**Hand-over note: visit to a rehabilitation hospital group**

They want a lower limb rehabilitation training robot: a wheeled tilt table that steps the legs of patients who cannot yet stand. The aim is to start walking therapy early, with one therapist per patient. We expect 120 a year.

**Patients**
- Up to 135 kg; one leg then weighs about 22 kg.
- Hip to sole, standing, 450 to 900 mm, so children too.

**What it must do**
- Take a patient lying flat at no more than 520 mm above the floor, and raise the flat surface to at least 640 mm for the therapist.
- Tilt from flat to at least 70°, within 40 s.
- Lift each thigh in turn by up to 40°, at up to 60 steps a minute in all, with the feet supported and loaded.
- Let the back drop at least 12° behind the line of the legs, to stretch the hips.
- Show how much weight each foot takes, up to the whole patient.
- Lay a fainting patient down at any time, also in a power cut.
- Give the patient a screen to follow, and the therapist controls at the patient's right.

**Where it works**
- Indoors, moved between rooms through doors 1,200 mm clear.
- No more than 280 kg without the patient.
- 220 V, 50 Hz, 1,200 W.
- IEC 60601-1 applies, including its finger gaps (25 mm) and toe gaps (50 mm) at moving parts.

**Who builds it**
We are an ordinary medical equipment builder. We have sheet metal, tube, welding, machining and coating in house. Suppliers nearby do castings, extrusions, mouldings, formed and printed plastics, woodwork, upholstery, springs and electronics.

**Design reasoning**

## What the patient asks of each axis

I use x across the table, s along it from the foot end, and n out of its deck. The worst case for the frame is 135 kg lying flat with the table at its longest. The worst case for a hip is a 22 kg leg in a cuff at full reach. The worst case for a foot is the whole patient on it: 135 × 9.81 = 1,324 N.

## Low bed, tall patient, feet off the floor

These three wishes fight each other, and they settle the layout.

| Choice | Alternative | Why it loses |
|---|---|---|
| Tilt pivot near the feet, at s 252 | Balanced pivot under the hips, at s 785 | To keep the foot end 50 mm up at 70°, the pivot must be about 745 mm high. The flat surface is then near 940 mm; 520 is allowed |
| Hips slide away from the feet | Feet slide down | The leg cover ends 50 mm above the floor at 80°. Another 350 mm would go through it |
| Height from a second pivot on the tilt arm | Separate lift frame | A 60 mm frame with two 25 mm gaps, on 220 mm beams under a 178 mm deep table, gives 508 mm. It just fits, but adds a whole frame |
| Rotary hip drives | Push rods on the thighs | A 100 mm lever needs about 110 mm/s and adds a pinch point beside the thigh |

The low pivot costs torque, so tilt and height get strong actuators.

## Raising 135 kg from a low pivot

The lift arm runs 288 mm from the tilt pivot to the height pivot. Turning it 70° while the table counter-turns raises the table level by 261 mm.

**Tilt.** With the table pulled out, the patient alone gives 1,324 N × 1.198 m = 1,590 N m. With the table's weight, and the legs counted again at the cuffs, I estimate 2,870 N m. An 18 kN actuator on a 168 mm lever gives 3,020 N m. With the arm at 80° the lever is only 109 mm, or 1,960 N m; the load there, with the table raised and nearly level, is to be worked out. It pulls a hook that reaches round the front cross beam, so it lies hidden in the base.

**Height.** The patient gives 1,324 N × 0.91 m = 1,205 N m, and I estimate 2,000 N m in all. A 30 kN actuator on 73 mm gives 2,190 N m. Its 16 mm pins carry 30,000 / (2 × 200 mm²) = 75 MPa in shear, and 30,000 × (32 + 2 × 10) / 8 / 402 mm³ = 485 MPa in bending. With 1,000 MPa tensile strength that is a factor of 2.1, where IEC 60601-1 asks 2.5, so pins and eyes must grow to 18 mm.

The crank plates sit in the middle of a 42 mm pivot tube. Without webs, 15 kN × 158 mm on 6,700 mm³ is about 354 MPa, which is the yield of S355. Two 4 mm webs carry the thrust out to the links; about 53 mm of lever remains, or 120 MPa.

**Recline.** Even the whole patient's 1,324 N, acting 174 mm beyond the hinge, needs only 230 N m before the back's own weight. A 10 kN actuator on 76 mm gives 760 N m.

Tilt and height hold by load brakes, recline by a self-locking screw. None can be released by hand, so the table cannot fall.

## Stretching the table from child to adult

The hip section, with drives and back, slides on two 15 mm runners. Each has a size 15 rail in two carriages 178 mm apart. An M12 bolt holds it at 0, 180 or 350 mm. Upright, the bolt carries about 209 kg × 9.81 × sin 80° = 2.0 kN. A patient hangs on it, so I prefer a bolt to a sprung pin. A 250 mm track actuator at the feet does the fine setting.

## Stepping the thigh

The cuff reaches 297 mm along from the hip and its load acts 170 mm above it, a radius of 342 mm. At 30° of tilt that is level: 22 × 9.81 × 0.342 = 74 N m. Sixty steps a minute at 40°, one thigh rising as the other falls, adds 22 × 0.342² × 3.4 = 9 N m, and peaks at 63°/s.

- **Motor and reducer:** a 1.25 N m frameless motor and a 100:1 strain wave set give 80 N m continuous, 157 N m peak and 140°/s.
- **Brake:** 2 N m × 100 = 200 N m at the hip.
- **Bearing:** a crossed roller ring of 22.3 kN static carries the arm. The leg's 216 N acts up to 122 mm beside it; on the 66 mm pitch circle that equals 216 + 2 × 26.4 / 0.066 = 1,016 N.
- **Hard stops:** lugs on the output hub strike the gear housing 2° beyond each end of the 45° range.

The thigh arm, a 60 × 60 × 2 mm tube, slides through the output housing in twelve 11 mm steps. Thigh length therefore changes without touching the drive.

## Feet that give and weigh

Each foot slides 100 mm against a spring of 79 to 210 N, then lands on a rubber bumper. Spring and bumpers bear on one 200 kg load cell, so it reads the push along the table, less the sliders' friction. The yoke rides on two carriages on each rail, which keep it square under one foot's load.

## Making 120 a year

At this volume I avoid hard tooling. Pivot bores are reamed after welding, and so are the leg frame's rail seats milled, which removes distortion. The runners' seats are milled first and locate the hip section in its welding jig.

| Pieces | Material | Process |
|---|---|---|
| Base beams, 100 × 60 × 6 | S235 | Sawn, drilled, welded |
| Column, thigh arms, back frame | S235 tube | Sawn, drilled; the thigh arms' index tracks milled; the frames welded |
| Lift, side and hip plates, pans, runners | S355, 8 to 15 mm | Laser cut; rail seats milled in the leg pan and runners |
| Pivot shafts; actuator pins | Stainless 420; 42CrMo4 | Ground bar; turned |
| Gear and hip housings | Aluminium 6061 | Milled |
| Output hubs, rotor shafts | C45 | Turned, milled |
| Base and leg covers | ABS, 3 mm | Vacuum formed with draft, routed |
| Pod shell, column cap | PA12 | Powder printed |
| Pedals, cuff shells | Aluminium 5052, 4 mm | Laser cut, bent or rolled |
| Cushion | Plywood, foam, vinyl | Routed, covered |
| Harness, straps | Fabric | Cut, sewn |

Actuators, reducers, motors, bearings, rails, castors, supplies and screens are bought. Both screens use the VESA 100 pattern.

## Power, looms and the way down

A 48 V and a 24 V supply, 600 W each, sit in a tray between the base beams. Two looms follow the lift arm to the table. The power loom and a separate hip loom lie in loops under the hip pan, which straighten as it slides out.

None of the four linear actuators (tilt, height, recline, leg length) runs unless a button is held. A second button puts the tilt motor straight on the battery, downward only.

## Assembly and service

1. Weld and coat the frames; bolt on the column, then fit the castors.
2. Pin in the lift arm and tilt actuator; raise the tray from below.
3. Build the hip drives on the bench, fit them to the hip section, and slide that into the leg frame.
4. Lower the table onto the lift arm; add back, covers, thigh arms, feet, cushion, harness and screens.

Eight screws free the base cover and the lid over the electrics.

## Check against the brief

- **135 kg:** missed at the height actuator's pins until they grow; the rest is to be tested. Flat and low, tilt has about 5% in hand and height 9%, with the legs counted twice.
- **Hip to sole 450 to 900 mm:** met, 402 to 1,002 mm in three overlapping ranges.
- **Flat surface 520 and 640 mm:** met, 456 and 717 mm.
- **70° within 40 s:** met, 80° in 242 mm / 8 mm/s = 30 s.
- **Thigh lift 40°:** the hip reaches 45°. Missed with the foot fully supported: 100 mm of travel follows 39° with a 450 mm leg, and only 27° with a 900 mm one, since 900 × (1 − cos 27°) = 98 mm. Beyond that the heel lifts. The sliders need 900 × (1 − cos 40°) = 211 mm of travel and longer springs, but their rails are full, so the leg length drive must give up 111 of its 250 mm. A fourth bolt setting and foot posts 65 mm nearer the hips then still give 402 + 111 − 65 = 448 to 1,002 − 65 = 937 mm; the new settings' clearance over the base is to be checked. The drives' axis also lies 90 mm below the cushion's surface, not in the patient's hip, so the cuff shifts along the thigh. With the thigh 170 mm above the axis that is about 297 − 207 = 90 mm at 40°, so the cuff needs a slide along its arm, which isn't in the model yet; its comfort is to be tested.
- **60 steps a minute:** speed and peak torque suffice. Motor heating is to be tested, since the leg alone peaks at 74 + 9 = 83 N m, above the continuous 80, and the arm's weight comes on top. The r.m.s. torque over a step is to be worked out first; above 80 N m, the motor must grow.
- **Back drop 12°:** met, 15°, once the table is clear of its buffers.
- **Foot load:** range met, 200 kg cells for 135 kg; accuracy is to be tested, since the sliders' friction bypasses the cells.
- **Laying down in a power cut:** met: 30 s at 12 A takes 0.1 Ah of the battery's 2.9 Ah. The table stops 4° short of level, so that a reclined back stays off its buffers.
- **Screen and controls:** met; the operator's panel is at the patient's right. Whether one therapist can manage alone is to be tried.
- **1,200 mm doors:** met, about 1,080 mm with the arm supports swung in.
- **280 kg:** met by estimate, 250 kg.
- **220 V, 1,200 W:** to be tested. Tilt and height together may draw 22 A, and logic 5 A, from a 25 A supply; the battery must cover the peak. Both supplies at full load take about 1,200 / 0.9 = 1,333 W, so the controller must keep the hips still while tilt and height run.
- **IEC 60601-1:** finger gaps missed, and so is a guard against unbolting the table's length on a slope; the rest is to be tested. Toes have 50 mm. Gaps under 25 mm remain at the pivots and under the table's centre line, and rely on the held button. The standard accepts this only if whoever holds the button sees the gaps, so it must sit where they are in view; whether the column gives that view is to be tested; if not, the buttons must move. Stepping thighs and feet run without a held button: their gaps must be measured, and guarded where under 25 mm.

Trade-offs I accept, save where I ask for a change:
- Pulled right out, the head end sags by an estimated 10 mm.
- In that state a rear castor carries about 162 kg at the lowest height, 12 kg more than a 150 kg castor may roll with. All four are therefore rated 180 kg rolling, a tenth above that estimate; should they only be had taller, the bed may rise by up to 520 − 456 = 64 mm.
- At the middle length, below 3° of tilt, the controller holds the hips to 25° to keep the arm tails off the base. That misses the 40° and stays open: the tails must be shortened, or the hospitals asked whether they step patients that flat.
- The length is changed only with the table empty and level. Unbolted on a slope, it would drop the patient, and nothing prevents that yet: an interlock must keep the bolt in unless the table is level, and keep tilt and height from leaving level until the bolt is home. Its catch on the bolt, the switch that sees the bolt home, their room in the leg frame and their wiring are to be worked out. The model below has neither this interlock nor the longer foot travel with its new settings, nor the 18 mm pins and eyes, nor the cuff's slide along its arm; all four must be made before its release.
- The vest closes round 1,100 mm; some heavy patients will need a larger one. That second size comes with every table, though the model below has only the first; its girth is still to be measured on patients of 135 kg. Small children need a smaller one, not drawn yet.

design.py (build123d, millimetres) builds the pieces and their assembly, and ends with product, the parts list, where each made piece names the folder of its shop programs. Its other words: bodies: what moves as one, the first standing still; joins: how the copies of a body hold; joints: a tree, each at 0 in the pose drawn; stops: copies that meet at the end of a range; loops: pins that close a linkage; couples: gears, screws, belts and cables; springs: their two ends; cables: drawn only; order: each copy with the way it comes from, and how far; show: about six seconds of the product at work; carries: the load of its use; yearly: how many are made in a year; spec: the ratings, loads, sizes and flows of such a product; drives: what moves each axis; tools: tool points with their payload; tolerances: datums, sizes and fits that matter, by piece. Part 1 of 6:

FILE: design.py
"""Lower limb rehabilitation training robot: a stepping tilt table on castors.

The base and the column are drawn in the room's axes: x to the patient's left, y toward the head, z up.
What tilts is drawn in the table's axes: x, s along the table from its foot end, n out of its deck.
"""
import math
from functools import cache

from build123d import *


X, Y, Z = Vector(1, 0, 0), Vector(0, 1, 0), Vector(0, 0, 1)
LOW = (Align.CENTER, Align.CENTER, Align.MIN)
CUT = Mode.SUBTRACT
SIDES = {"left": 1, "right": -1}
PITCH = {3: 0.5, 4: 0.7, 5: 0.8, 6: 1, 8: 1.25, 10: 1.5, 12: 1.75}  # ISO 261 coarse threads
CLEAR = {3: 3.4, 4: 4.5, 5: 5.5, 6: 6.6, 8: 9, 10: 11, 12: 13.5}  # ISO 273 clearance holes
SPOT = {3: 6.5, 4: 8, 5: 10, 6: 11, 8: 15}  # counterbores for ISO 4762 heads
LEAD_IN = 0.5
EDGE_BREAK = 0.3  # on cut edges that a hand meets

S235, S355, C45, DC01 = "mild steel S235", "structural steel S355", "steel C45", "steel DC01"
ALU, ALU_SHEET = "aluminium 6061-T6", "aluminium 5052-H32"
WHITE, GREY, DARK = "#f4f4f2 paint", "#a2a2a6 paint", "#565b66 paint"
WEBBING, PADDING, VINYL = "#22232b fabric", "#15151a fabric", "#77707a fabric"


def sin(angle):
    return math.sin(math.radians(angle))


def cos(angle):
    return math.cos(math.radians(angle))


def tan(angle):
    return math.tan(math.radians(angle))


def polar(radius, angle, centre=(0, 0)):
    return centre[0] + radius * cos(angle), centre[1] + radius * sin(angle)


def circle_of(d, count, z, first=0):
    """The points of a bolt circle."""
    return [(*polar(d / 2, first + 360 * k / count), z) for k in range(count)]


def grid(xs, ys, z):
    return [(x, y, z) for x in xs for y in ys]


def pm(half, middle=0):
    return middle - half, middle + half


def at(point, z=Z, x=None):
    """The place at a point, with the piece's z and x along these ways."""
    z = Vector(z).normalized()
    x = Vector(x) if x is not None else Y if abs(z.X) > 0.9 else X
    return Plane(point, x_dir=x - z * x.dot(z), z_dir=z).location


def plates(inner, thick, origin=(0, 0), along=Y):
    """The places of a left and a right plate that stand across x, their inner faces at this distance from the middle."""
    return [at((x, *origin), z=X, x=along) for x in (inner, -inner - thick)]


# ---------------------------------------------------------------- Features

def contour(corners):
    """The closed wire through corners, given as (point, radius)."""
    edges, ends = [], []
    for (before, _), (point, r), (after, _) in zip(corners[-1:] + corners, corners, corners[1:] + corners[:1]):
        a, b = (before - point).normalized(), (after - point).normalized()
        half = a.get_angle(b) / 2
        back = r / tan(half) if r else 0
        crown = point + (a + b).normalized() * (r / sin(half) - r) if r else None
        ends.append((point + a * back, crown, point + b * back))
    for (start, crown, end), (following, _, _) in zip(ends, ends[1:] + ends[:1]):
        if crown is not None:
            edges.append(Edge.make_three_point_arc(start, crown, end))
        if (following - end).length > 1e-6:
            edges.append(Edge.make_line(end, following))
    return Wire(edges)


def outline(*corners, mode=Mode.ADD):
    """Sketches a closed outline through corners (x, y), or (x, y, radius) where they are rounded."""
    add(Face(contour([(Vector(c[0], c[1]), c[2] if len(c) > 2 else 0) for c in corners])), mode=mode)


def sectors(r, angle, *middles):
    """Sketches sectors of a circle about the origin, each so wide about its middle angle."""
    for middle in middles:
        first, last = pm(angle / 2, middle)
        arc = Edge.make_three_point_arc(*[polar(r, a) for a in (first, middle, last)])
        add(Face(Wire([Edge.make_line((0, 0), polar(r, first)), arc, Edge.make_line(polar(r, last), (0, 0))])))


def folded(thick, *corners):
    """Sketches the section of a folded sheet by its middle line; a corner is (x, y, inside radius)."""
    points = [Vector(c[0], c[1]) for c in corners]
    ways = [(b - a).normalized() for a, b in zip(points, points[1:])]
    left, right = [], []
    for corner, point, a, b in zip(corners, points, ways[:1] + ways, ways + ways[-1:]):
        out = Z.cross(a + b) * (thick / 2 / (1 + a.dot(b)))
        radii = (corner[2], corner[2] + thick)[::1 if a.cross(b).Z > 0 else -1] if len(corner) > 2 else (0, 0)
        left.append((point + out, radii[0]))
        right.append((point - out, radii[1]))
    add(Face(contour(left + right[::-1])))


def folds(face, corners):
    """Each fold of a strap: its corner, the ways square to its axis before and after, that axis, and the strap's way and face behind it."""
    points = [Vector(c[:3]) for c in corners]
    for before, point, after in zip(points, points[1:], points[2:]):
        way, onward = (point - before).normalized(), (after - point).normalized()
        face = (Vector(face) - way * way.dot(Vector(face))).normalized()
        axis = face.cross(onward - way).normalized()
        enter, leave = ((v - axis * v.dot(axis)).normalized() for v in (way, onward))
        axis = enter.cross(leave).normalized()
        face = face.rotate(Axis((0, 0, 0), axis), enter.get_angle(leave))
        yield point, enter, leave, axis, onward, face


def ribbon(width, thick, face, *corners, tip=0):
    """A strap along corners (x, y, z, inside radius); its first stretch faces that way, and tip rounds its free end."""
    way = (Vector(corners[1][:3]) - Vector(corners[0])).normalized()
    face = (Vector(face) - way * way.dot(Vector(face))).normalized()
    last, solids = (Vector(corners[0]), way.cross(face) * width / 2), []

    def stretch(end, half, r=0):
        rim = [(last[0] + last[1], 0), (end + half, r), (end - half, r), (last[0] - last[1], 0)]
        return Solid.extrude(Face(contour([(p - face * thick / 2, q) for p, q in rim])), face * thick)

    for corner, (point, enter, leave, axis, onward, turned_face) in zip(corners[1:], folds(face, corners)):
        r, angle = corner[3] + thick / 2, enter.get_angle(leave)
        start, half = point - enter * r * tan(angle / 2), axis * (width / 2 / axis.dot(way.cross(face)))
        section = Face(Wire.make_polygon([start + half * i + face * (j * thick / 2) for i, j in ((1, 1), (1, -1), (-1, -1), (-1, 1))]))
        solids += [stretch(start, half), Solid.revolve(section, angle, Axis(start + axis.cross(enter) * r, axis))]
        last, way, face = (point + leave * r * tan(angle / 2), half), onward, turned_face
    return solids + [stretch(Vector(corners[-1]), way.cross(face) * width / 2, tip)]


def free_end(face, corners, side):
    """The place at a strap's free end: x runs back along it, and z out of its face or, with side -1, its back."""
    *_, way, face = list(folds(face, corners))[-1]
    return at(corners[-1], face * side, -way)


def block(xs, ys, zs, mode=Mode.ADD):
    """A box between two limits along each axis."""
    with Locations((sum(xs) / 2, sum(ys) / 2, sum(zs) / 2)):
        Box(*(abs(b - a) for a, b in (xs, ys, zs)), mode=mode)


def bosses(d, length, way, *points, mode=Mode.ADD):
    """Round bosses that start at the points and run that way."""
    with Locations(*[at(p, way) for p in points]):
        Cylinder(d / 2, length, align=LOW, mode=mode)


def holes(d, depth, way, *points):
    bosses(d, depth, way, *points, mode=CUT)


def tapped(m, depth, way, *points):
    """Blind threads, with their core holes two pitches deeper."""
    holes(m, depth, way, *points)
    holes(round(m - PITCH[m] + 0.01, 1), depth + 2 * PITCH[m], way, *points)


def counterbored(m, depth, sink, way, *points):
    holes(CLEAR[m], depth, way, *points)
    holes(SPOT[m], sink, way, *points)


def countersunk(m, depth, way, *points):
    """Seats for ISO 10642 heads."""
    holes(CLEAR[m], depth, way, *points)
    with Locations(*[at(p, way) for p in points]):
        Cone(1.12 * m, m / 2, 0.62 * m, align=LOW, mode=CUT)


def turned(*profile):
    """The solid of revolution about z through a profile of (diameter, z)."""
    with BuildPart() as body:
        with BuildSketch(Plane.XZ):
            outline(*[(d / 2, *rest) for d, *rest in profile])
        revolve(axis=Axis.Z)
    return body.part


def tube(section, length, start=0, end=0):
    """Box tube (width, height, wall, corner radius) along x, its ends mitred by these angles."""
    w, h, wall, r = section
    with BuildPart() as bar:
        with BuildSketch(Plane.YZ.offset(-w)):
            RectangleRounded(w, h, r)
            RectangleRounded(w - 2 * wall, h - 2 * wall, r - wall, mode=CUT)
        extrude(amount=length + 2 * w)
        split(bisect_by=Plane((0, 0, 0), z_dir=(1, -tan(start), 0)))
        split(bisect_by=Plane((length, 0, 0), z_dir=(-1, tan(end), 0)))
    return bar.part


# ---------------------------------------------------------------- Parts list and order of assembly

PIECES, AT, BODIES, JOINS = {}, {}, {"base": []}, []


def listed(**entry):
    """Enters the piece that a make_ function builds into the parts list."""
    def enter(function):
        folder = function.__name__.removeprefix("make_")
        PIECES[folder.replace("_", " ").capitalize()] = entry if "bought" in entry else {"folder": folder, **entry}
        return cache(function)
    return enter


def made(material, finish, **words):
    return listed(material=material, finish=finish, **words)


def bought(name, material, finish, grams, **words):
    return listed(bought=name, material=material, finish=finish, grams=grams, **words)


def thread(d, start, way, length, male=False, pitch=None):
    return {"male": male, "d": d, "pitch": pitch or PITCH[d], "from": list(start), "to": list(Vector(start) + Vector(way) * length)}


def join(kind, copies, others):
    """Joins each copy to its counterpart; a shorter list is shared out evenly."""
    count = max(len(copies), len(others))
    JOINS.extend([copies[k * len(copies) // count], others[k * len(others) // count], kind] for k in range(count))


def spot(frame, point):
    return [round(v, 3) for v in (frame * Pos(*point)).position]


def heading(frame, way):
    return [round(v, 5) for v in (frame * Pos(*way)).position - frame.position]


class Unit:
    """What is built aside as one: its copies' places and the steps that put them there, in the unit's own frame."""

    def __init__(self, name, body, frame=Location()):
        self.name, self.body, self.frame, self.steps = name, body, frame, []

    def copy(self, piece, place, body=None):
        AT.setdefault(piece, []).append(self.frame * (place if isinstance(place, Location) else Pos(*place)))
        name = f"{piece}-{len(AT[piece])}"
        BODIES.setdefault(body or self.body, []).append(name)
        return name

    def step(self, names, way, travel, path=None):
        if isinstance(way, str):
            self.steps.append({"put": names, "in_place": way})
        elif path:
            self.steps.append({"put": names, "path": [heading(self.frame, move) for move in path]})
        else:
            self.steps.append({"put": names, "from": heading(self.frame, Vector(way).normalized()), "travel": travel})
        return names

    def put(self, piece, *places, way=None, travel=120, body=None, path=None):
        """One step a copy; without a way, it comes along its own z."""
        names = [self.copy(piece, place, body) for place in places]
        for name, place in zip(names, places):
            own = heading(place, Z) if isinstance(place, Location) else Z
            self.step([name], own if way is None else way, travel, path)
        return names

    def put_unit(self, place, *parts, way=Z, travel=120, path=None):
        """A bought unit in one step; a part is its piece, or (piece, body), or (piece, body, shift)."""
        parts = [(p,) if isinstance(p, str) else p for p in parts]
        return self.step([self.copy(p[0], place * (p[2] if len(p) > 2 else Pos()), p[1] if len(p) > 1 else None) for p in parts], way, travel, path)

    def fasten(self, size, way, *points, body=None, travel=None):
        """Screws or other standard parts whose heads face that way."""
        names = [self.copy(standard(size), at(p, way), body) for p in points]
        return self.step(names, way, travel or float(size.rpartition("x")[2] if "x" in size else 10) + 10)

    def take(self, unit, way=Z, travel=200, path=None):
        self.steps.append({"group": unit.name, "steps": unit.steps})
        self.step(["@" + unit.name], way, travel, path)


# ---------------------------------------------------------------- Standard parts
# Every screw, stem and stud in what moves goes in with medium thread locker; the hand knobs and the lock bolt go in dry.

KINDS = {"ISO4762": "Cap screw", "ISO7380": "Button screw", "ISO10642": "Countersunk screw", "ISO4026": "Set screw", "ISO2338": "Dowel pin",
         "ISO7040": "Lock nut", "DIN6799": "Retaining clip", "STANDOFF": "Standoff", "CLINCH": "Clinch nut", "ROD": "Threaded rod", "MAGNET": "Magnet", "TAPPING": "Tapping screw"}
CAP_HEAD = {3: 5.5, 4: 7, 5: 8.5, 6: 10, 8: 13, 12: 18}
BUTTON_HEAD = {3: (5.7, 1.65), 4: (7.6, 2.2), 5: (9.5, 2.75), 6: (10.5, 3.3), 8: (14, 4.4)}
HEX_KEY = {3: 2, 4: 2.5, 5: 3, 6: 4, 8: 5, 12: 8}
E_CLIP = {8: (16, 1), 12: (23, 1.3)}
CLINCH_HOLE, STANDOFF_HOLE = 5.4, 4.2  # for M4 nuts and M3 standoffs


def standard(size):
    """The piece's name of a standard part."""
    norm, rest = size.split()
    strong = size.startswith(("ISO4762 M4", "ISO4762 M6x16"))  # class 12.9, as the reducers, bearings and rails ask
    PIECES.setdefault(f"{KINDS[norm]} {rest}", {"bought": size, "finish": "blackened steel" if strong else "stainless steel"})
    return f"{KINDS[norm]} {rest}"


@cache
def make_standard(size):
    norm, rest = size.split()
    d, length = ([float(v) for v in rest.lstrip("M").split("x")] + [0])[:2]
    shank = [(0, -length), (0.8 * d, -length), (d, 0.1 * d - length)]
    socket = None
    with BuildPart() as part:
        if norm == "ISO4762":
            add(turned(*shank, (d, 0), (CAP_HEAD[d], 0), (CAP_HEAD[d], d, 0.1 * d), (0, d)))
            socket = d, HEX_KEY[d] + (0.5 if d < 5 else 1 if d < 10 else 2), 0.55 * d
        elif norm == "ISO7380":
            head, high = BUTTON_HEAD[d]
            add(turned(*shank, (d, 0), (head, 0), (head, 0.2 * high), (0.75 * head, 0.85 * high, 0.4 * d), (0.45 * head, high), (0, high)))
            socket = high, HEX_KEY[d], 0.6 * high
        elif norm == "ISO10642":
            add(turned(*shank, (d, -0.62 * d), (2.24 * d, 0), (0, 0)))
            socket = 0, HEX_KEY[d], 0.4 * d
        elif norm == "ISO4026":
            add(turned(*shank, (d, 0), (0, 0)))
            socket = 0, d / 2, d / 2
        elif norm == "TAPPING":
            add(turned((0, -length), (0.2 * d, -length), (d, 0.8 * d - length), (d, 0), (1.9 * d, 0), (1.9 * d, 0.8 * d, 0.35 * d), (0, 0.8 * d)))
        elif norm == "ROD":
            add(turned(*shank, (d, -0.1 * d), (0.8 * d, 0), (0, 0)))
        elif norm == "ISO2338":
            add(turned((0, 0), (0.8 * d, 0), (d, 0.1 * d), (d, length - 0.1 * d), (0.8 * d, length), (0, length)))
        elif norm == "MAGNET":
            Cylinder(d / 2, length, align=LOW)
        elif norm == "STANDOFF":
            add(turned((d, 0), (1.4 * d, 0), (1.4 * d, length), (d, length)))
        elif norm == "CLINCH":
            add(turned((d, -0.9), (CLINCH_HOLE, -0.9), (CLINCH_HOLE, 0), (7.9, 0), (7.9, 2), (d, 2)))
        elif norm == "ISO7040":
            with BuildSketch():
                RegularPolygon(0.8 * d, 6, major_radius=False)
            extrude(amount=0.8 * d)
            Cylinder(0.78 * d, 1.14 * d, align=LOW)
            Hole(d / 2)
        elif norm == "DIN6799":
            outside, thick = E_CLIP[d]
            with BuildSketch():
                Circle(outside / 2)
                Circle(d / 2, mode=CUT)
                outline((0, -0.42 * d), (outside, -0.42 * d), (outside, 0.42 * d), (0, 0.42 * d), mode=CUT)
            extrude(amount=thick)
        if socket:
            with BuildSketch(Plane.XY.offset(socket[0])):
                RegularPolygon(socket[1] / 2, 6, major_radius=False)
            extrude(amount=-socket[2], mode=CUT)
    return part.part


@bought("large or penny washer ISO7093 M8, 24 x 2, zinc steel", "zinc steel", "zinc steel", 6.2)
def make_large_washer():
    return turned((8.4, 0), (24, 0), (24, 2), (8.4, 2))


@bought("large or penny washer ISO7093 M5, 15 x 1, zinc steel", "zinc steel", "zinc steel", 1.2)
def make_small_washer():
    return turned((5.3, 0), (15, 0), (15, 1), (5.3, 1))


SPACER_H = 8


@bought("round spacer M3 x 8, bore 3.2, outside 6, nylon", "PA6", "white plastic", 0.2)
def make_board_spacer():
    return turned((3.2, 0), (6, 0), (6, SPACER_H), (3.2, SPACER_H))


BUSH_D, BUSH_SEAT, BUSH_L = 20, 23, 20


def flanged_bush(bore, seat, length, flange):
    wall = (seat - bore) / 2
    return turned((bore, -length), (seat - 0.4, -length), (seat, 0.6 - length), (seat, 0), (flange, 0), (flange, wall), (bore, wall, wall - 0.2))


@bought("flanged composite bush 20 x 23 x 21.5, flange 30", "mild steel strip with sintered bronze and PTFE lining", "tin-plated steel", 19.6)
def make_pivot_bush():
    return flanged_bush(BUSH_D, BUSH_SEAT, BUSH_L, 30)


RIVET_HOLE = 4.2


def rivet(grip):
    """As set: its flange lies on z = 0, and its other end is rolled over."""
    return turned((3, 0.5, 0.4), (6, 0.5), (6, 0), (4, 0), (4, -grip), (5.6, -grip), (5.6, -grip - 0.9, 0.4), (3, -grip - 0.9, 0.6))


def star_knob(d, high):
    with BuildPart() as knob:
        with BuildSketch(Plane.XY.offset(high / 2)) as star:
            Circle(d / 2)
            with PolarLocations(d * 0.56, 7):
                Circle(d * 0.15, mode=CUT)
            fillet(star.vertices(), d * 0.06)
        extrude(amount=high / 2)
        with Locations((0, 0, high - d * 0.9)):
            Sphere(d * 0.9, mode=Mode.INTERSECT)
        Cylinder(7, high / 2, align=LOW)
    return knob.part


@bought("star knob 32, M8 x 65 stud", "PA6-GF30 on steel", "black plastic", 40, threads=[thread(8, (0, 0, 0), -Z, 65, male=True)])
def make_foot_knob():
    with BuildPart() as knob:
        add(star_knob(32, 24))
        bosses(8, 65, -Z, (0, 0, 0))
    return knob.part


ARM_STUD = 30


@bought("star knob 40, M8x30 stud, DIN 6336", "PA6-GF30 on steel", "black plastic", 33, threads=[thread(8, (0, 0, 0), -Z, ARM_STUD, male=True)])
def make_arm_knob():
    with BuildPart() as knob:
        add(star_knob(40, 26))
        bosses(8, ARM_STUD, -Z, (0, 0, 0))
    return knob.part


GLAND_D, GLAND_BORE = 20, 10.2


@bought("dome gland M20 x 1.5 for a loom of 6 to 10 mm, black nylon", "PA6", "black plastic", 9, threads=[thread(GLAND_D, (0, 0, 0), -Z, 9, male=True, pitch=1.5)])
def make_cable_gland():
    with BuildPart() as gland:
        add(turned((15, -9), (GLAND_D, -9), (GLAND_D, 0), (23, 0), (23, 24, 4), (GLAND_BORE, 24), (GLAND_BORE, 15), (15, 15)))
        with BuildSketch(Plane.XY, Plane.XY.offset(9)):
            RegularPolygon(12, 6, major_radius=False)
            Circle(7.5, mode=CUT)
        extrude(amount=6)
    return gland.part


CABLE_HOLE_D, LOOM_HOLE_D, BEAM_HOLE_D = 25, 32, 40
PLUG_GRIP = 0.08


def cable_bush(d):
    return turned((d - 4, -9), (d - 1, -9), (d + PLUG_GRIP, -7.5), (d + PLUG_GRIP, 0), (d + 3, 0), (d + 3, 1.5), (d - 4, 1.5, 1))


@bought("open grommet bush for a 25 hole, bore 21, nylon", "PA6", "black plastic", 1.8)
def make_cable_bush():
    return cable_bush(CABLE_HOLE_D)


@bought("open grommet bush for a 32 hole, bore 28, nylon", "PA6", "black plastic", 2.3)
def make_loom_bush():
    return cable_bush(LOOM_HOLE_D)


@bought("open grommet bush for a 40 hole, bore 36, nylon", "PA6", "black plastic", 3)
def make_beam_bush():
    return cable_bush(BEAM_HOLE_D)


POWER_D, SIGNAL_D = 8, 10  # the looms to the table: 3 x 1.5 mm2; 2 x 1, 4 x 0.5 and 14 x 0.25 mm2
HIP_LOOM_D = 8  # from the leg frame to the hip section: 1 x 1.5, 2 x 0.5 and 9 x 0.25 mm2
CLIP_WALL, CLIP_LEGS, CLIP_REACH = 2.3, 1.8, 13


def p_clip(d):
    """Its legs lie on z = 0; the screw is at the origin, and the loom runs along y."""
    with BuildPart() as clip:
        with BuildSketch(Plane.XZ):
            outline((-CLIP_REACH, 0), (6, 0), (6, CLIP_LEGS), (-CLIP_REACH, CLIP_LEGS))
            with Locations((-CLIP_REACH, d / 2 + CLIP_WALL)):
                Circle(d / 2 + CLIP_WALL)
                Circle(d / 2, mode=CUT)
        extrude(amount=6, both=True)
        holes(5.3, CLIP_LEGS, Z, (0, 0, 0))
    return clip.part


@bought("cushioned loom clamp for 8 mm, 12 wide, for an M5 screw", "zinc steel", "black rubber", 6)
def make_power_clip():
    return p_clip(POWER_D)


@bought("cushioned loom clamp for 10 mm, 12 wide, for an M5 screw", "zinc steel", "black rubber", 6.5)
def make_signal_clip():
    return p_clip(SIGNAL_D)


def put_clips(unit, power, signal):
    for piece, place in (("Power clip", power), ("Signal clip", signal)):
        unit.put(piece, place, travel=20)
        unit.fasten("ISO7380 M5x8", heading(place, Z), spot(place, (0, 0, CLIP_LEGS)))


# ---------------------------------------------------------------- Linear actuators and their pins

EYE_W, EYE_D, ROD_D = 32, 16, 32  # the eyes are bushed, H7
GEARBOX_Z, MOTOR_OFF = (20, 75), 60
CLEVIS_X, LUG_T, LUG_REACH, LUG_R = 16.5, 10, 44, 18
PIN_D, PIN_GRIP, CLIP_SEAT = 15.97, 2 * (CLEVIS_X + LUG_T), (0.6, 1.9)  # f7
PIN_HEAD, PIN_GROOVE, PIN_CLIP_SEAT = 22, 12, (CLIP_SEAT[0], 2.1)
TILT_SHUT, LIFT_SHUT, BACK_SHUT = 500, 355, 300  # pin to pin, drawn in
# Each has a potentiometer that gives its length, and two end switches, which are set to the range of its joint.
# None can be set free, so the table never falls or swings by its weight. The lift actuator's stroke ends just beyond each end of its joint's range.
TILT_UNIT = "push rod linear actuator 24 V 12 A, 18000 N push and pull, 8 mm/s, stroke 300, ball screw, with load brake, safety nut and potentiometer"
LIFT_UNIT = "push rod linear actuator 24 V 10 A, 30000 N, 4 mm/s, stroke 110, ball screw, with load brake, safety nut and potentiometer"
BACK_UNIT = "push rod linear actuator 24 V 4 A, 10000 N, 2.5 mm/s, stroke 100, self-locking, with potentiometer"


def actuator_case(shut, motor_angle):
    """Along z from the rear pin, which lies along x; the motor stands beside the tube at that angle."""
    low, high = GEARBOX_Z
    motor = polar(MOTOR_OFF, motor_angle)
    with BuildPart() as case:
        with BuildSketch(Plane.XY.offset(low)):
            with Locations(polar(MOTOR_OFF / 2, motor_angle)):
                SlotCenterToCenter(MOTOR_OFF, 66, rotation=motor_angle)
        extrude(amount=high - low)
        fillet(case.edges().group_by(Axis.Z)[0] + case.edges().group_by(Axis.Z)[-1], 2.5)
        block(pm(EYE_W / 2), pm(EYE_W / 2), (0, low))
        bosses(EYE_W, EYE_W, X, (-EYE_W / 2, 0, 0))
        holes(EYE_D, EYE_W, X, (-EYE_W / 2, 0, 0))
        add(turned((0, high), (50, high), (50, shut - 39), (53, shut - 39), (53, shut - 25), (0, shut - 25)))
        with Locations((*motor, 0)):
            add(turned((0, high), (56, high), (56, high + 115, 3), (0, high + 115)))
        holes(ROD_D + 0.3, shut, Z, (0, 0, high - 2))
    return case.part


def actuator_rod(shut):
    with BuildPart() as rod:
        add(turned((0, GEARBOX_Z[1]), (ROD_D, GEARBOX_Z[1]), (ROD_D, shut + 13), (ROD_D - 4, shut + 15), (0, shut + 15)))
        holes(EYE_D, ROD_D, X, (-ROD_D / 2, 0, shut))
    return rod.part


@bought(TILT_UNIT, "aluminium and zinc", "aluminium", 4000)
def make_tilt_actuator():
    return actuator_case(TILT_SHUT, 90)  # its motor lies on top, in the hump of the base cover


@bought(TILT_UNIT, "stainless steel", "chrome", 1800)
def make_tilt_actuator_rod():
    return actuator_rod(TILT_SHUT)


@bought(LIFT_UNIT, "aluminium and zinc", "aluminium", 3700)
def make_lift_actuator():
    return actuator_case(LIFT_SHUT, 180)


@bought(LIFT_UNIT, "stainless steel", "chrome", 1300)
def make_lift_actuator_rod():
    return actuator_rod(LIFT_SHUT)


@bought(BACK_UNIT, "aluminium and zinc", "aluminium", 2500)
def make_recline_actuator():
    return actuator_case(BACK_SHUT, 180)


@bought(BACK_UNIT, "stainless steel", "chrome", 900)
def make_recline_actuator_rod():
    return actuator_rod(BACK_SHUT)


def clevis_pin(d, grip, groove, head=20, seat=CLIP_SEAT):
    """A headed pin that reaches down from z = 0, grooved for a DIN 6799 clip."""
    near, far, end = -grip - seat[0], -grip - seat[1], -grip - 5
    return turned((0, end), (d - 2, end), (d, end + 1), (d, far), (groove, far), (groove, near), (d, near),
                  (d, 0), (head, 0), (head, 2.5), (head - 1, 3), (0, 3))


@made("alloy steel 42CrMo4", "zinc steel")  # from quenched and tempered bar
def make_actuator_pin():
    return clevis_pin(PIN_D, PIN_GRIP, PIN_GROOVE, PIN_HEAD, PIN_CLIP_SEAT)


@made(S355, WHITE)
def make_actuator_lug():
    with BuildPart() as lug:
        with BuildSketch():
            outline((-LUG_REACH, -LUG_R), (LUG_R, -LUG_R, LUG_R), (LUG_R, LUG_R, LUG_R), (-LUG_REACH, LUG_R))
            Circle(EYE_D / 2, mode=CUT)
        extrude(amount=LUG_T)
    return lug.part


def put_pin(unit, piece, place, grip, groove, body=None, clip_way=-X, path=None):
    """A clevis pin, pushed in along the z of its place, and its clip."""
    pin = unit.put(piece, place, travel=grip + 10, body=body, path=path)
    seat = place * at((0, 0, -grip - CLIP_SEAT[0] - 0.1), z=-Z, x=-clip_way)
    clip = unit.put(standard(f"DIN6799 {groove}"), seat, way=heading(place, clip_way), travel=20, body=body)
    join("snap", clip, pin)
    return pin


def put_actuator(unit, name, shut, rear, front, **how):
    """An actuator between two pins, given by their (y, z) or (s, n)."""
    span = Vector(0, *front) - Vector(0, *rear)
    piece = f"{name.capitalize()} actuator"
    return unit.put_unit(at((0, *rear), z=span), (piece, f"{name} actuator"), (f"{piece} rod", f"{name} rod", Pos(0, 0, span.length - shut)), **how)


# ---------------------------------------------------------------- Pivots of tilt, height and recline

PIVOT_TUBE_D, PIVOT_TUBE_BORE, PIVOT_X = 42, 22, 190
CHEEK_X, CHEEK_T = 192, 8
SHAFT_D, SHAFT_X = 19.96, CHEEK_X + CHEEK_T  # f7 in the bushes


@made(S355, WHITE)
def make_pivot_tube():
    with BuildPart() as sleeve:
        Cylinder(PIVOT_TUBE_D / 2, 2 * PIVOT_X)
        Hole(PIVOT_TUBE_BORE / 2)
        for side in SIDES.values():
            holes(BUSH_SEAT, BUSH_L + 2, -side * Z, (0, 0, side * PIVOT_X))  # H7
            with Locations(at((0, 0, side * PIVOT_X), -side * Z)):
                Cone(BUSH_SEAT / 2 + 1, BUSH_SEAT / 2, 1, align=LOW, mode=CUT)
    return sleeve.part


@made("stainless steel 420", "stainless steel")
def make_pivot_shaft():
    with BuildPart() as shaft:
        Cylinder(SHAFT_D / 2, 2 * SHAFT_X)
        chamfer(shaft.edges().filter_by(GeomType.CIRCLE), LEAD_IN)
        for side in SIDES.values():
            tapped(8, 18, -side * Z, (0, 0, side * SHAFT_X))
    return shaft.part


def put_bushes(unit, sleeve, pivot):
    for side in SIDES.values():
        join("press", unit.put("Pivot bush", at((side * PIVOT_X, *pivot), side * X), travel=30), sleeve)


def put_shaft(unit, pivot, body):
    unit.put("Pivot shaft", at((0, *pivot), X), travel=2 * SHAFT_X + 20, body=body)
    for side in SIDES.values():
        unit.put("Large washer", at((side * SHAFT_X, *pivot), side * X), travel=20, body=body)
        unit.fasten("ISO7380 M8x16", side * X, (side * (SHAFT_X + 2), *pivot), body=body)


# ---------------------------------------------------------------- Base: welded of box tube

BEAM_W, BEAM_H, BEAM_WALL = 60, 100, 6
BEAM = (BEAM_W, BEAM_H, BEAM_WALL, 8)
BEAM_Z = 170
BEAM_LOW, BEAM_TOP = pm(BEAM_H / 2, BEAM_Z)
FRONT_X, MID_X, REAR_X = 350, 210, 372
KINK_Y, KINK, SPLAY_Y, SPLAY = 495, 35, 1400, 60
MID_Y = KINK_Y + (FRONT_X - MID_X) / tan(KINK)
NOSE = {"left": (5, 55, 38), "right": (20, 18, 30)}  # y of the tip; length and drop of its slope
TAIL_RUN, TAIL_DROP, CAP_T = 22, 35, 3
REAR_L = (REAR_X - MID_X) / sin(SPLAY)
FRONT_CROSS_Y, REAR_CROSS_Y = 640, 1384
CASTOR_Y, REAR_CASTOR, BOSS_D, BOSS_RIM = 38, 154, 25, 3
COLUMN_Y = 90
COLUMN_BOLTS = grid(pm(14), (-22, 30), 0)
COVER_SCREW_X, COVER_SCREW_YS = 224, (880, 1036, 1192, 1330)
LOOM_Y, MAINS_Z = 1100, 180
GLANDS = ((161, 160), (216, 178))
UNDER_BEAM_XS, UNDER_BEAM_Y, FRAME_EARTH = (178, 207), 628, (80, 195)  # the looms' clips; the earth stud
INLET_X, INLET_CUT, INLET_SCREW = 110, (27.5, 47.5), 20  # IEC 60320 C14 unit
TILT_AT = (618, 262)
TILT_ANCHOR = (REAR_CROSS_Y - BEAM_W / 2 - LUG_REACH, 145)
BUFFER_X, BUFFER_Y, POST_W, POST_H = 172, 1394, 40, 20


def front_beam(hand):
    tip, run, drop = NOSE[hand]
    with BuildPart() as beam:
        with Locations((tip, 0, 0)):
            add(tube(BEAM, KINK_Y - tip, end=-SIDES[hand] * KINK / 2))
        split(bisect_by=Plane((tip + run, 0, BEAM_H / 2), z_dir=(drop, 0, -run)))
        holes(BOSS_D, BEAM_WALL, Z, (CASTOR_Y, 0, -BEAM_H / 2))
    return beam.part


@made(S235, WHITE)
def make_left_front_beam():
    return front_beam("left")


@made(S235, WHITE)
def make_right_front_beam():
    with BuildPart() as beam:
        add(front_beam("right"))
        holes(CLEAR[8], BEAM_WALL, -Z, *[(COLUMN_Y + y, x, BEAM_H / 2) for x, y, _ in COLUMN_BOLTS])
        holes(15, BEAM_WALL, Z, *[(COLUMN_Y + y, x, -BEAM_H / 2) for x, y, _ in COLUMN_BOLTS])  # the key reaches in here
        holes(LOOM_HOLE_D, BEAM_WALL, -Z, (COLUMN_Y + 4, 0, BEAM_H / 2))
    return beam.part


def nose_cap(hand):
    _, run, drop = NOSE[hand]
    slope, inside = math.degrees(math.atan2(drop, run)), BEAM_H / 2 - BEAM_WALL - 0.1
    knee = (CAP_T / 2, BEAM_H / 2 - drop - CAP_T / 2 * tan(45 - slope / 2))
    with BuildPart() as cap:
        with BuildSketch():
            folded(CAP_T, (CAP_T / 2, -inside), (*knee, 4), polar((inside - knee[1] - CAP_T / 2 * cos(slope)) / sin(slope), slope, knee))
        extrude(amount=BEAM_W / 2 - BEAM_WALL - 0.1, both=True)
        fillet(cap.edges().filter_by(lambda e: abs(e.length - CAP_T) < 1e-3 and abs(e.center().Y) > inside - CAP_T), 2.5)
    return cap.part


@made(S235, WHITE)
def make_left_nose_cap():
    return nose_cap("left")


@made(S235, WHITE)
def make_right_nose_cap():
    return nose_cap("right")


@made(S235, WHITE)
def make_diagonal_beam():
    return tube(BEAM, (FRONT_X - MID_X) / sin(KINK), KINK / 2, KINK / 2)


@made(S235, WHITE)
def make_middle_beam():
    with BuildPart() as beam:
        add(tube(BEAM, SPLAY_Y - MID_Y, -KINK / 2, SPLAY / 2))
        for up in (1, -1):  # cover above, tray below
            holes(4, BEAM_WALL, -up * Z, *[(y - MID_Y, MID_X - COVER_SCREW_X, up * BEAM_H / 2) for y in COVER_SCREW_YS])
        holes(LOOM_HOLE_D, BEAM_WALL, -Y, (LOOM_Y - MID_Y, BEAM_W / 2, 0))
    return beam.part


@made(S235, WHITE)
def make_left_rear_beam():
    outward = Vector(sin(SPLAY), -cos(SPLAY), 0)
    with BuildPart() as beam:
        add(tube(BEAM, REAR_L, -SPLAY / 2, 90 - SPLAY))
        split(bisect_by=Plane((REAR_L, 0, BEAM_H / 2 - TAIL_DROP), z_dir=-outward * TAIL_DROP - Z * TAIL_RUN))
        holes(BOSS_D, BEAM_WALL, Z, (REAR_CASTOR, 0, -BEAM_H / 2))
    return beam.part


@made(S235, WHITE)
def make_right_rear_beam():
    return mirror(make_left_rear_beam(), Plane.XZ)


TAIL_W, TAIL_SLOPE = BEAM_W / sin(SPLAY) - 2, math.hypot(TAIL_RUN, TAIL_DROP)


@made(S235, WHITE)
def make_tail_plate():
    with BuildPart() as plate:
        with BuildSketch():
            outline((-TAIL_W / 2, 1, 6), (TAIL_W / 2, 1, 6), (TAIL_W / 2, BEAM_H - TAIL_DROP), (-TAIL_W / 2, BEAM_H - TAIL_DROP))
        extrude(amount=CAP_T)
    return plate.part


@made(S235, WHITE)
def make_tail_slope():
    skew = TAIL_RUN / tan(SPLAY)
    with BuildPart() as plate:
        with BuildSketch():
            outline((-TAIL_W / 2, 0), (TAIL_W / 2, 0), (TAIL_W / 2 - skew, TAIL_SLOPE - 2, 6), (-TAIL_W / 2 - skew, TAIL_SLOPE - 2, 6))
        extrude(amount=CAP_T / 2, both=True)
    return plate.part


STEP_PAD_T = 1.5


@made("rubber", "#5b616d rubber")
def make_step_pad():
    with BuildPart() as pad:
        with BuildSketch():
            RectangleRounded(120, 44, 3)
        extrude(amount=STEP_PAD_T)
    return pad.part


FRONT_CROSS_X = MID_X - BEAM_W / 2 / cos(KINK) + (MID_Y - FRONT_CROSS_Y) * tan(KINK)
REAR_CROSS_X = MID_X - BEAM_W / 2


@made(S235, WHITE)
def make_front_cross_beam():
    with BuildPart() as beam:
        with Locations((-FRONT_CROSS_X, 0, 0)):
            add(tube(BEAM, 2 * FRONT_CROSS_X, KINK, -KINK))
        holes(GLAND_D, BEAM_WALL, Y, *[(x, -BEAM_W / 2, z - BEAM_Z) for x, z in GLANDS])  # M20 x 1.5
        holes(BEAM_HOLE_D, BEAM_WALL, -Y, (GLANDS[0][0], BEAM_W / 2, 0))
        holes(5, BEAM_WALL, Z, *[(x - CLIP_REACH, UNDER_BEAM_Y - FRONT_CROSS_Y, -BEAM_H / 2) for x in UNDER_BEAM_XS])
    return beam.part


@made(S235, WHITE)
def make_rear_cross_beam():
    with BuildPart() as beam:
        with Locations((-REAR_CROSS_X, 0, 0)):
            add(tube(BEAM, 2 * REAR_CROSS_X))
        with BuildSketch(Plane.XZ.offset(-BEAM_W / 2)):
            with Locations((INLET_X, 0)):
                RectangleRounded(*INLET_CUT, 2)
        extrude(amount=BEAM_WALL, mode=CUT)
        holes(3, BEAM_WALL, -Y, *[(x, BEAM_W / 2, 0) for x in pm(INLET_SCREW, INLET_X)])
        holes(CABLE_HOLE_D, BEAM_WALL, Y, (INLET_X, -BEAM_W / 2, MAINS_Z - BEAM_Z))
        holes(4, BEAM_WALL, Y, (FRAME_EARTH[0], -BEAM_W / 2, FRAME_EARTH[1] - BEAM_Z))  # kept free of paint
    return beam.part


@made(S235, WHITE)
def make_castor_boss():
    d, high = BOSS_D - 0.2, 24
    return turned((12, -BOSS_RIM), (33, -BOSS_RIM), (34, LEAD_IN - BOSS_RIM), (34, 0), (d, 0), (d, high - 1), (d - 2, high), (12, high))


@made(S355, WHITE)
def make_tilt_lug():
    y, z, r = FRONT_CROSS_Y - BEAM_W / 2 - TILT_AT[0], BEAM_TOP - TILT_AT[1], PIVOT_TUBE_D / 2
    with BuildPart() as lug:
        with BuildSketch():
            outline((-r, r, r), (14, r, r), (y + 52, z + 8, 6), (y + 52, z), (y, z), (y, z - 24), (-r, z - 24, 6))
            Circle(BUSH_D / 2, mode=CUT)
        extrude(amount=CHEEK_T)
    return lug.part


@made(S235, WHITE)
def make_buffer_post():
    with BuildPart() as post:
        Box(POST_W, POST_W, POST_H, align=LOW)
        Hole(4)
    return post.part


BUFFER_H = 25


@bought("conical rubber buffer 35 x 25, M8 x 16 stud", "rubber NR", "black rubber", 38, threads=[thread(8, (0, 0, 0), -Z, 16, male=True)])
def make_buffer():
    return turned((0, -16), (8, -16), (8, 0), (35, 0), (30, BUFFER_H, 5), (0, BUFFER_H))


frame = Unit("base frame", "base")
mid_beams, diagonals, front_beams, rear_beams = [], [], [], []
for hand, side in SIDES.items():
    splay = Vector(side * sin(SPLAY), cos(SPLAY), 0)
    mid_beams += frame.put("Middle beam", at((side * MID_X, MID_Y, BEAM_Z), side * Z, Y), way=Z)
    diagonals += frame.put("Diagonal beam", at((side * FRONT_X, KINK_Y, BEAM_Z), side * Z, (-side * sin(KINK), cos(KINK), 0)), way=Z)
    front_beams += frame.put(f"{hand.capitalize()} front beam", at((side * FRONT_X, 0, BEAM_Z), Z, Y))
    rear_beams += frame.put(f"{hand.capitalize()} rear beam", at((side * MID_X, SPLAY_Y, BEAM_Z), Z, splay))
    tail_y = SPLAY_Y + REAR_L * cos(SPLAY)
    slope = Vector(side * TAIL_DROP, 0, TAIL_RUN).normalized()
    join("weld", frame.put(f"{hand.capitalize()} nose cap", at((side * FRONT_X, NOSE[hand][0], BEAM_Z), X, Y), way=-Y), front_beams[-1:])
    join("weld", frame.put("Tail plate", at((side * REAR_X, tail_y, BEAM_LOW), side * X, side * Y)), rear_beams[-1:])
    join("weld", frame.put("Tail slope", at(Vector(side * REAR_X, tail_y, BEAM_TOP - TAIL_DROP) + slope * CAP_T / 2, side * slope, Y), way=slope), rear_beams[-1:])
CASTORS = [(side * FRONT_X, CASTOR_Y) for side in SIDES.values()] + [(side * (MID_X + REAR_CASTOR * sin(SPLAY)), SPLAY_Y + REAR_CASTOR * cos(SPLAY)) for side in SIDES.values()]
join("weld", frame.put("Castor boss", *[(*c, BEAM_LOW) for c in CASTORS], way=-Z, travel=40), front_beams + rear_beams)
front_cross = frame.put("Front cross beam", (0, FRONT_CROSS_Y, BEAM_Z))
rear_cross = frame.put("Rear cross beam", (0, REAR_CROSS_Y, BEAM_Z))
for these, those in ((front_beams, diagonals), (diagonals, mid_beams), (mid_beams, rear_beams), (front_cross, diagonals), (rear_cross, mid_beams)):
    join("weld", these, those)  # MIG all round, ground flush
tilt_lugs = frame.put("Tilt lug", *plates(CHEEK_X, CHEEK_T, TILT_AT), way=Z - Y)
join("weld", tilt_lugs, front_cross)
join("weld", frame.put("Actuator lug", *plates(CLEVIS_X, LUG_T, TILT_ANCHOR, -Y), way=-Y), rear_cross)
join("weld", frame.put("Buffer post", *[(x, BUFFER_Y, BEAM_TOP) for x in pm(BUFFER_X)]), rear_cross)

# ---------------------------------------------------------------- Castors

WHEEL_D, WHEEL_W, WHEEL_IN, TRAIL = 100, 18, 15, 28
CASTOR_TOP = BEAM_LOW - BOSS_RIM
CASTOR_TURNS = (30, 0, 55, 55)
CASTOR = "twin-wheel medical castor 100, total lock, M12 x 20 stem, 180 kg rolling, 300 kg standing"


@bought(CASTOR, "zinc steel", "zinc steel", 120, threads=[thread(12, (0, 0, CASTOR_TOP), Z, 20, male=True)])
def make_castor_stem():
    with BuildPart() as stem:
        bosses(12, 20, Z, (0, 0, CASTOR_TOP))
        with BuildSketch(Plane.XY.offset(CASTOR_TOP)):
            RegularPolygon(12, 6, major_radius=False)
        extrude(amount=-5)
        bosses(14, 45, -Z, (0, 0, CASTOR_TOP))
    return stem.part


@bought(CASTOR, "PA6-GF30", "#dcdcd8 plastic", 260)
def make_castor_body():
    with BuildPart() as body:
        with BuildSketch(Plane.XZ):
            with Locations((TRAIL, WHEEL_D / 2)):
                Circle(WHEEL_D / 2 - 5)
        extrude(amount=WHEEL_IN - 1, both=True)
        add(turned((0, 45), (2 * WHEEL_IN - 2, 45, 8), (2 * WHEEL_IN - 2, 98), (40, 104), (40, CASTOR_TOP - 5, 2), (0, CASTOR_TOP - 5)))
        holes(14.2, 45, -Z, (0, 0, CASTOR_TOP))
        holes(10.2, 2 * WHEEL_IN, Y, (TRAIL, -WHEEL_IN, WHEEL_D / 2))
    return body.part


@bought(CASTOR, "PA6", "#565b68 plastic", 30)
def make_castor_pedal():
    with BuildPart() as pedal:
        with BuildSketch(Plane.XZ):
            with Locations((TRAIL, WHEEL_D / 2)):
                outline((30, 30), (36, 50, 3), (50, 44, 4), (46, 28, 6), (53, 4, 6), (72, -2, 3), (70, -10, 3), (40, -10))
                Circle(WHEEL_D / 2 - 5, mode=CUT)
        extrude(amount=WHEEL_IN - 2, both=True)
    return pedal.part


@bought(CASTOR, "PA6", "#dcdcd8 plastic", 220)
def make_castor_wheels():
    out, rim = WHEEL_IN + WHEEL_W, WHEEL_D - 14
    with BuildPart() as wheels:
        add(turned((0, 0), (10, 0), (10, WHEEL_IN), (rim, WHEEL_IN), (rim, out), (rim - 6, out), (rim - 8, out + 2), (0, out + 2)))
        mirror(about=Plane.XY)
    return wheels.part


@bought(CASTOR, "TPU", "#4b4e57 rubber", 45)
def make_castor_tyre():
    return turned((WHEEL_D - 14, 0), (WHEEL_D, 0, 4), (WHEEL_D, WHEEL_W, 4), (WHEEL_D - 14, WHEEL_W))


robot, rolling = Unit("robot", "base"), Unit("castors", "base")
robot.steps += frame.steps
AXLE = at((TRAIL, 0, WHEEL_D / 2), Y)
castors = [Pos(*c) * Rot(Z=turn) for c, turn in zip(CASTORS, CASTOR_TURNS)]

for k, place in enumerate(castors, 1):
    swivel, wheel = f"castor {k}", f"wheel {k}"
    rolling.put_unit(place, "Castor stem", ("Castor body", swivel), ("Castor pedal", swivel), ("Castor wheels", wheel, AXLE),
                   *[("Castor tyre", wheel, AXLE * Pos(0, 0, z)) for z in (WHEEL_IN, -WHEEL_IN - WHEEL_W)], way=-Z, travel=40)
robot.put("Buffer", *[(x, BUFFER_Y, BEAM_TOP + POST_H) for x in pm(BUFFER_X)], travel=30)
robot.put("Cable gland", *[at((x, FRONT_CROSS_Y - BEAM_W / 2, z), -Y) for x, z in GLANDS], travel=20)
join("press", robot.put("Cable bush", at((INLET_X, REAR_CROSS_Y - BEAM_W / 2, MAINS_Z), -Y), travel=20), rear_cross)
join("press", robot.put("Loom bush", at((-REAR_CROSS_X, LOOM_Y, BEAM_Z), X), travel=20), mid_beams[1:])
join("press", robot.put("Beam bush", at((GLANDS[0][0], FRONT_CROSS_Y + BEAM_W / 2, BEAM_Z), Y), path=[(0, 9.5, 0), (-40, 20, 0)]), front_cross)
put_clips(robot, *[at((x - CLIP_REACH, UNDER_BEAM_Y, BEAM_LOW), -Z, -X) for x in UNDER_BEAM_XS])
robot.put("Earth stud", at((FRAME_EARTH[0], REAR_CROSS_Y - BEAM_W / 2, FRAME_EARTH[1]), -Y), travel=20)
join("glue", robot.put("Step pad", *[at((side * (MID_X + 80 * sin(SPLAY)), SPLAY_Y + 80 * cos(SPLAY), BEAM_TOP), Z, (side * sin(SPLAY), cos(SPLAY), 0)) for side in SIDES.values()]), rear_beams)

# ---------------------------------------------------------------- Supplies and switchgear under the base cover

TRAY_T, TRAY_X, TRAY_Y, TRAY_WALL, TRAY_GAP = 2, 232, (856, 1350), 99, 36
BOARD_T = 1.6
SUPPLY_X, SUPPLY_YS, SUPPLY_HOLES = 114, (1232, 975), grid(pm(75), pm(25), 0)
SWITCHGEAR = {"Battery pack": ((-95, 1252), 88), "Shunt regulator": ((-158, 1296), 45), "Contactor": ((-90, 980), 44), "Safety relay": ((-150, 960), 56),
              "Terminal block": ((-90, 896), 22), "Relay module": ((-158, 1199), 36)}  # middle, and half the span of its two screws
ROD_BOARD, ROD_BOARD_AT = (120, 110), (-111, 1095)
TRAY_CABLE_HOLE, EARTH_AT = (150, 180), (57, 1104)
PARTITION_FOOT, PARTITION_SCREW_X, PARTITION_SCREW_YS = 51, 46.5, (875, 1135, 1330)
CROSSING_YS, CROSSING_Z = (900, 1040, 1085), 196  # the cables cross here, above the tilt actuator
TRAY_LID_T, MOTOR_WINDOW_Y = 2.5, (1106, 1300)
TRAY_NUTS = [(x, y + dy) for (x, y), half in SWITCHGEAR.values() for dy in pm(half)] + [EARTH_AT] + [(x, y) for x in pm(PARTITION_SCREW_X) for y in PARTITION_SCREW_YS]
ROD_PLUGS = {"supply": (53, -7), "tilt": (39, -46), "height": (13, -46), "recline": (-13, -46), "leg length": (-39, -46),
             "table signals": (42, 18), "tilt signal": (46, 36), "safety": (-46, 34), "column": (-48, 7)}  # from the board's middle


def board_holes(size, centre=(0, 0), z=0):
    return grid(pm(size[0] / 2 - 5, centre[0]), pm(size[1] / 2 - 5, centre[1]), z)


def bare_board(size):
    with BuildPart() as board:
        with BuildSketch():
            RectangleRounded(*size, 3)
        extrude(amount=BOARD_T)
        holes(3.2, BOARD_T, Z, *board_holes(size))
    return board.part


@made("galvanised steel DX51D", "zinc steel")
def make_tray():
    front, rear = TRAY_Y
    with BuildPart() as tray:
        with BuildSketch(Plane.YZ):
            folded(TRAY_T, (front + TRAY_T / 2, TRAY_WALL), (front + TRAY_T / 2, -TRAY_T / 2, 2), (rear, -TRAY_T / 2))
        extrude(amount=REAR_CROSS_X - 2, both=True)
        block(pm(TRAY_X), (front + 12, rear), (-TRAY_T, 0))
        block(pm(TRAY_GAP), (front, TILT_ANCHOR[0] - 8), (-TRAY_T, TRAY_WALL), CUT)  # the tilt actuator swings here
        holes(LOOM_HOLE_D, TRAY_T, Y, (TRAY_CABLE_HOLE[0], front, TRAY_CABLE_HOLE[1] - BEAM_LOW))
        holes(CLEAR[4], TRAY_T, -Z, *grid(pm(COVER_SCREW_X), COVER_SCREW_YS, 0), *[(SUPPLY_X + b, y + a, 0) for y in SUPPLY_YS for a, b, _ in SUPPLY_HOLES])
        holes(CLINCH_HOLE, TRAY_T, -Z, *[(*point, 0) for point in TRAY_NUTS])
        holes(STANDOFF_HOLE, TRAY_T, -Z, *board_holes(ROD_BOARD, ROD_BOARD_AT))
        with BuildSketch():  # air for the supplies
            with Locations((SUPPLY_X, sum(SUPPLY_YS) / 2)):
                with GridLocations(12, 0, 7, 1):
                    SlotOverall(30, 4, rotation=90)
        extrude(amount=-TRAY_T, mode=CUT)
    return tray.part


def partition(side):
    """It walls the electrics off from the tilt actuator's slot, and props the lid."""
    web, front, rear = side * (TRAY_GAP + TRAY_T / 2), TRAY_Y[0] + 2 * TRAY_T + 0.5, REAR_CROSS_Y - BEAM_W / 2 - 1
    with BuildPart() as wall:
        with BuildSketch(Plane.XZ.offset(-rear)):
            folded(TRAY_T, (web, BEAM_H), (web, TRAY_T / 2, 2), (side * PARTITION_FOOT, TRAY_T / 2))
        extrude(amount=rear - front)
        holes(CLEAR[4], TRAY_T, Z, *grid([side * PARTITION_SCREW_X], PARTITION_SCREW_YS, 0))
        with BuildSketch(Plane.YZ.offset(web)):
            with Locations(*[(y, CROSSING_Z - BEAM_LOW) for y in CROSSING_YS]):
                Circle(LOOM_HOLE_D / 2)
            with Locations((sum(MOTOR_WINDOW_Y) / 2, CROSSING_Z - BEAM_LOW)):  # warm air leaves here
                with GridLocations(12, 0, 11, 1):
                    SlotOverall(26, 4, rotation=90)
        extrude(amount=TRAY_T / 2, both=True, mode=CUT)
    return wall.part


@made("galvanised steel DX51D", "zinc steel")
def make_left_partition():
    return partition(1)


@made("galvanised steel DX51D", "zinc steel")
def make_right_partition():
    return partition(-1)


@made("galvanised steel DX51D", "zinc steel")
def make_tray_lid():
    """It shuts the mains in, and bears a foot on the base cover."""
    with BuildPart() as lid:
        with BuildSketch():
            with Locations((0, sum(TRAY_Y) / 2)):
                RectangleRounded(2 * TRAY_X, TRAY_Y[1] - TRAY_Y[0], 3)
            with Locations((0, sum(MOTOR_WINDOW_Y) / 2)):
                RectangleRounded(2 * TRAY_GAP, MOTOR_WINDOW_Y[1] - MOTOR_WINDOW_Y[0], 3, mode=CUT)
        extrude(amount=TRAY_LID_T)
        holes(CLEAR[4], TRAY_LID_T, Z, *grid(pm(COVER_SCREW_X), COVER_SCREW_YS, 0))
    return lid.part


def supply(length, width, height):
    edge = length / 2 - 17
    with BuildPart() as case:
        block((-length / 2, edge), pm(width / 2), (0, height))
        block((edge, length / 2), pm(width / 2), (0, 1.5))
        block((edge, length / 2 - 2), pm(44), (0, height - 13))
        bosses(6.5, 2.5, Z, *[(edge + 8, 9.5 * k, height - 13) for k in range(-4, 5)])  # L, N, earth, three minus, three plus
        with BuildSketch(Plane.XY.offset(height)):
            with Locations((38 - length / 2, 0)):
                for r in (30, 23, 16):
                    Circle(r)
                    Circle(r - 4, mode=CUT)
            with Locations((30, 0)):
                with GridLocations(12, 0, 9, 1):
                    SlotOverall(90, 5, rotation=90)
        extrude(amount=-1, mode=CUT)
        holes(4, 4, Z, *SUPPLY_HOLES)
    return case.part


@bought("enclosed medical power supply 48 V 600 W, 12.5 A, 225 x 124 x 41, with terminal cover", "aluminium", "aluminium", 980, threads=[thread(4, p, Z, 4) for p in SUPPLY_HOLES])
def make_drive_supply():
    return supply(225, 124, 41)


@bought("enclosed medical power supply 24 V 600 W, 25 A, 225 x 124 x 41, with terminal cover", "aluminium", "aluminium", 980, threads=[thread(4, p, Z, 4) for p in SUPPLY_HOLES])
def make_logic_supply():
    return supply(225, 124, 41)


FOOT_T, TERMINAL_H = 4, 34


def cased_unit(width, height, half, terminals):
    """A case on a foot with two screws, and a row of terminals on top at each end."""
    with BuildPart() as case:
        block(pm(width / 2), pm(half - 6), (0, height))
        fillet(case.edges().filter_by(Axis.Z), 3)
        block(pm(width / 2 - 3), pm(half + 6), (0, FOOT_T))
        holes(CLEAR[4], FOOT_T, Z, *grid([0], pm(half), 0))
        holes(5, 2, -Z, *grid([8 * (k - (terminals - 1) / 2) for k in range(terminals)], pm(half - 14), height))
    return case.part


@bought("battery pack 24 V 2.9 Ah, sealed lead, with 30 A fuse, charger and changeover", "ABS", "#3c3f45 plastic", 2900)
def make_battery_pack():
    return cased_unit(84, 72, SWITCHGEAR["Battery pack"][1], 2)


@bought("shunt regulator 48 V, clamps at 54 V, 50 W", "aluminium", "aluminium", 180)
def make_shunt_regulator():
    return cased_unit(34, 28, SWITCHGEAR["Shunt regulator"][1], 2)


@bought("contactor, 3 poles 25 A DC, mirror contact, coil 24 V DC", "PA6", "#c9cbcf plastic", 480)
def make_contactor():
    return cased_unit(45, 84, SWITCHGEAR["Contactor"][1], 4)


@bought("safety relay 24 V, two channels, 3 contacts 6 A", "PA6", "#e5c31c plastic", 190)
def make_safety_relay():
    return cased_unit(30, 80, SWITCHGEAR["Safety relay"][1], 3)


@bought("relay module with two power relays, each with two changeover contacts 25 A DC, coils 24 V", "PA6", "#c9cbcf plastic", 140)
def make_relay_module():
    """The run relay feeds the actuators' bridges. The lowering relay takes the tilt motor off its bridge and puts it on the battery."""
    return cased_unit(34, 40, SWITCHGEAR["Relay module"][1], 3)


@bought("terminal block, 3 poles 32 A, one of them for earth", "PA6", "#c9cbcf plastic", 45)
def make_terminal_block():
    return cased_unit(30, TERMINAL_H, SWITCHGEAR["Terminal block"][1], 3)


@made("FR4", "green")
def make_push_rod_board():
    return bare_board(ROD_BOARD)


INLET_T = 3


@bought("medical power entry module 250 V 10 A: IEC C14 inlet, two-pole switch, two fuses T 8 A", "PA6", "black plastic", 30)
def make_mains_inlet():
    with BuildPart() as inlet:
        with BuildSketch():
            RectangleRounded(31, 51.5, 2)
            SlotCenterToCenter(2 * INLET_SCREW, 10)
        extrude(amount=INLET_T)
        with BuildSketch():
            RectangleRounded(INLET_CUT[0] - 0.4, INLET_CUT[1] - 0.4, 2.3)
        extrude(amount=-24)
        with BuildSketch(Plane.XY.offset(INLET_T)):
            with Locations((0, -13.5)):
                outline((-12.3, -8.3), (12.3, -8.3), (12.3, 3.3), (7.3, 8.3), (-7.3, 8.3), (-12.3, 3.3))
        extrude(amount=-16.5, mode=CUT)
        with Locations((-7, -15.5, -14), (7, -15.5, -14), (0, -11.5, -14)):
            Box(2, 4, 15.5, align=LOW)
        block(pm(9), pm(6, 14), (INLET_T, INLET_T + 3))  # rocker
        block(pm(12), pm(4), (INLET_T, INLET_T + 0.5))  # fuse drawer
        countersunk(3, INLET_T, -Z, *grid(pm(INLET_SCREW), [0], INLET_T))
    return inlet.part


@bought("earth stud M4 x 14 with serrated flange and nut", "brass", "brass", 5, threads=[thread(4, (0, 0, 0), -Z, 4, male=True)])
def make_earth_stud():
    with BuildPart() as stud:
        add(turned((0, -4), (4, -4), (4, 0), (9, 0), (9, 1), (4, 1), (4, 14), (0, 14)))
        with BuildSketch(Plane.XY.offset(1), Plane.XY.offset(6)):
            RegularPolygon(3.5, 6, major_radius=False)
        extrude(amount=3)
    return stud.part


electrics = Unit("electrics tray", "base", Pos(0, 0, BEAM_LOW))
tray = electrics.put("Tray", (0, 0, 0))
join("press", electrics.put(standard("CLINCH M4"), *[at((*point, -TRAY_T), -Z) for point in TRAY_NUTS], travel=10), tray)
join("press", electrics.put(standard(f"STANDOFF M3x{SPACER_H + TRAY_T}"), *board_holes(ROD_BOARD, ROD_BOARD_AT, -TRAY_T), way=-Z, travel=15), tray)
for hand, side in SIDES.items():
    wall = Unit(f"{hand} partition", "base", electrics.frame)
    sheet = wall.put(f"{hand.capitalize()} partition", (0, 0, 0))
    join("press", wall.put("Loom bush", *[at((side * TRAY_GAP, y, CROSSING_Z - BEAM_LOW), -side * X) for y in CROSSING_YS], travel=20), sheet)
    electrics.take(wall, Z, 110)
    electrics.fasten("ISO7380 M4x8", Z, *grid([side * PARTITION_SCREW_X], PARTITION_SCREW_YS, TRAY_T))
for piece, y, toward in zip(("Drive supply", "Logic supply"), SUPPLY_YS, (-Y, Y)):
    electrics.put(piece, at((SUPPLY_X, y, 0), Z, toward))
    electrics.fasten("ISO7380 M4x5", -Z, *[(SUPPLY_X + b, y + a, -TRAY_T) for a, b, _ in SUPPLY_HOLES])  # their makers allow 3 mm inside
join("press", electrics.put("Loom bush", at((TRAY_CABLE_HOLE[0], TRAY_Y[0], TRAY_CABLE_HOLE[1] - BEAM_LOW), -Y), travel=20), tray)
electrics.put("Push rod board", (*ROD_BOARD_AT, SPACER_H), travel=40)
electrics.fasten("ISO7380 M3x6", Z, *board_holes(ROD_BOARD, ROD_BOARD_AT, SPACER_H + BOARD_T))
for piece, ((x, y), half) in SWITCHGEAR.items():
    electrics.put(piece, (x, y, 0))
    electrics.fasten("ISO4762 M4x8", Z, *grid([x], pm(half, y), FOOT_T))
electrics.put("Earth stud", (*EARTH_AT, 0), travel=20)
robot.put("Mains inlet", at((INLET_X, REAR_CROSS_Y + BEAM_W / 2, BEAM_Z), Y, -X), travel=40)
robot.fasten("ISO10642 M3x10", Y, *[(x, REAR_CROSS_Y + BEAM_W / 2 + INLET_T, BEAM_Z) for x in pm(INLET_SCREW, INLET_X)])

SHELL_T = 3
BASE_COVER_X, BASE_COVER_Y = 234, (850, 1350)
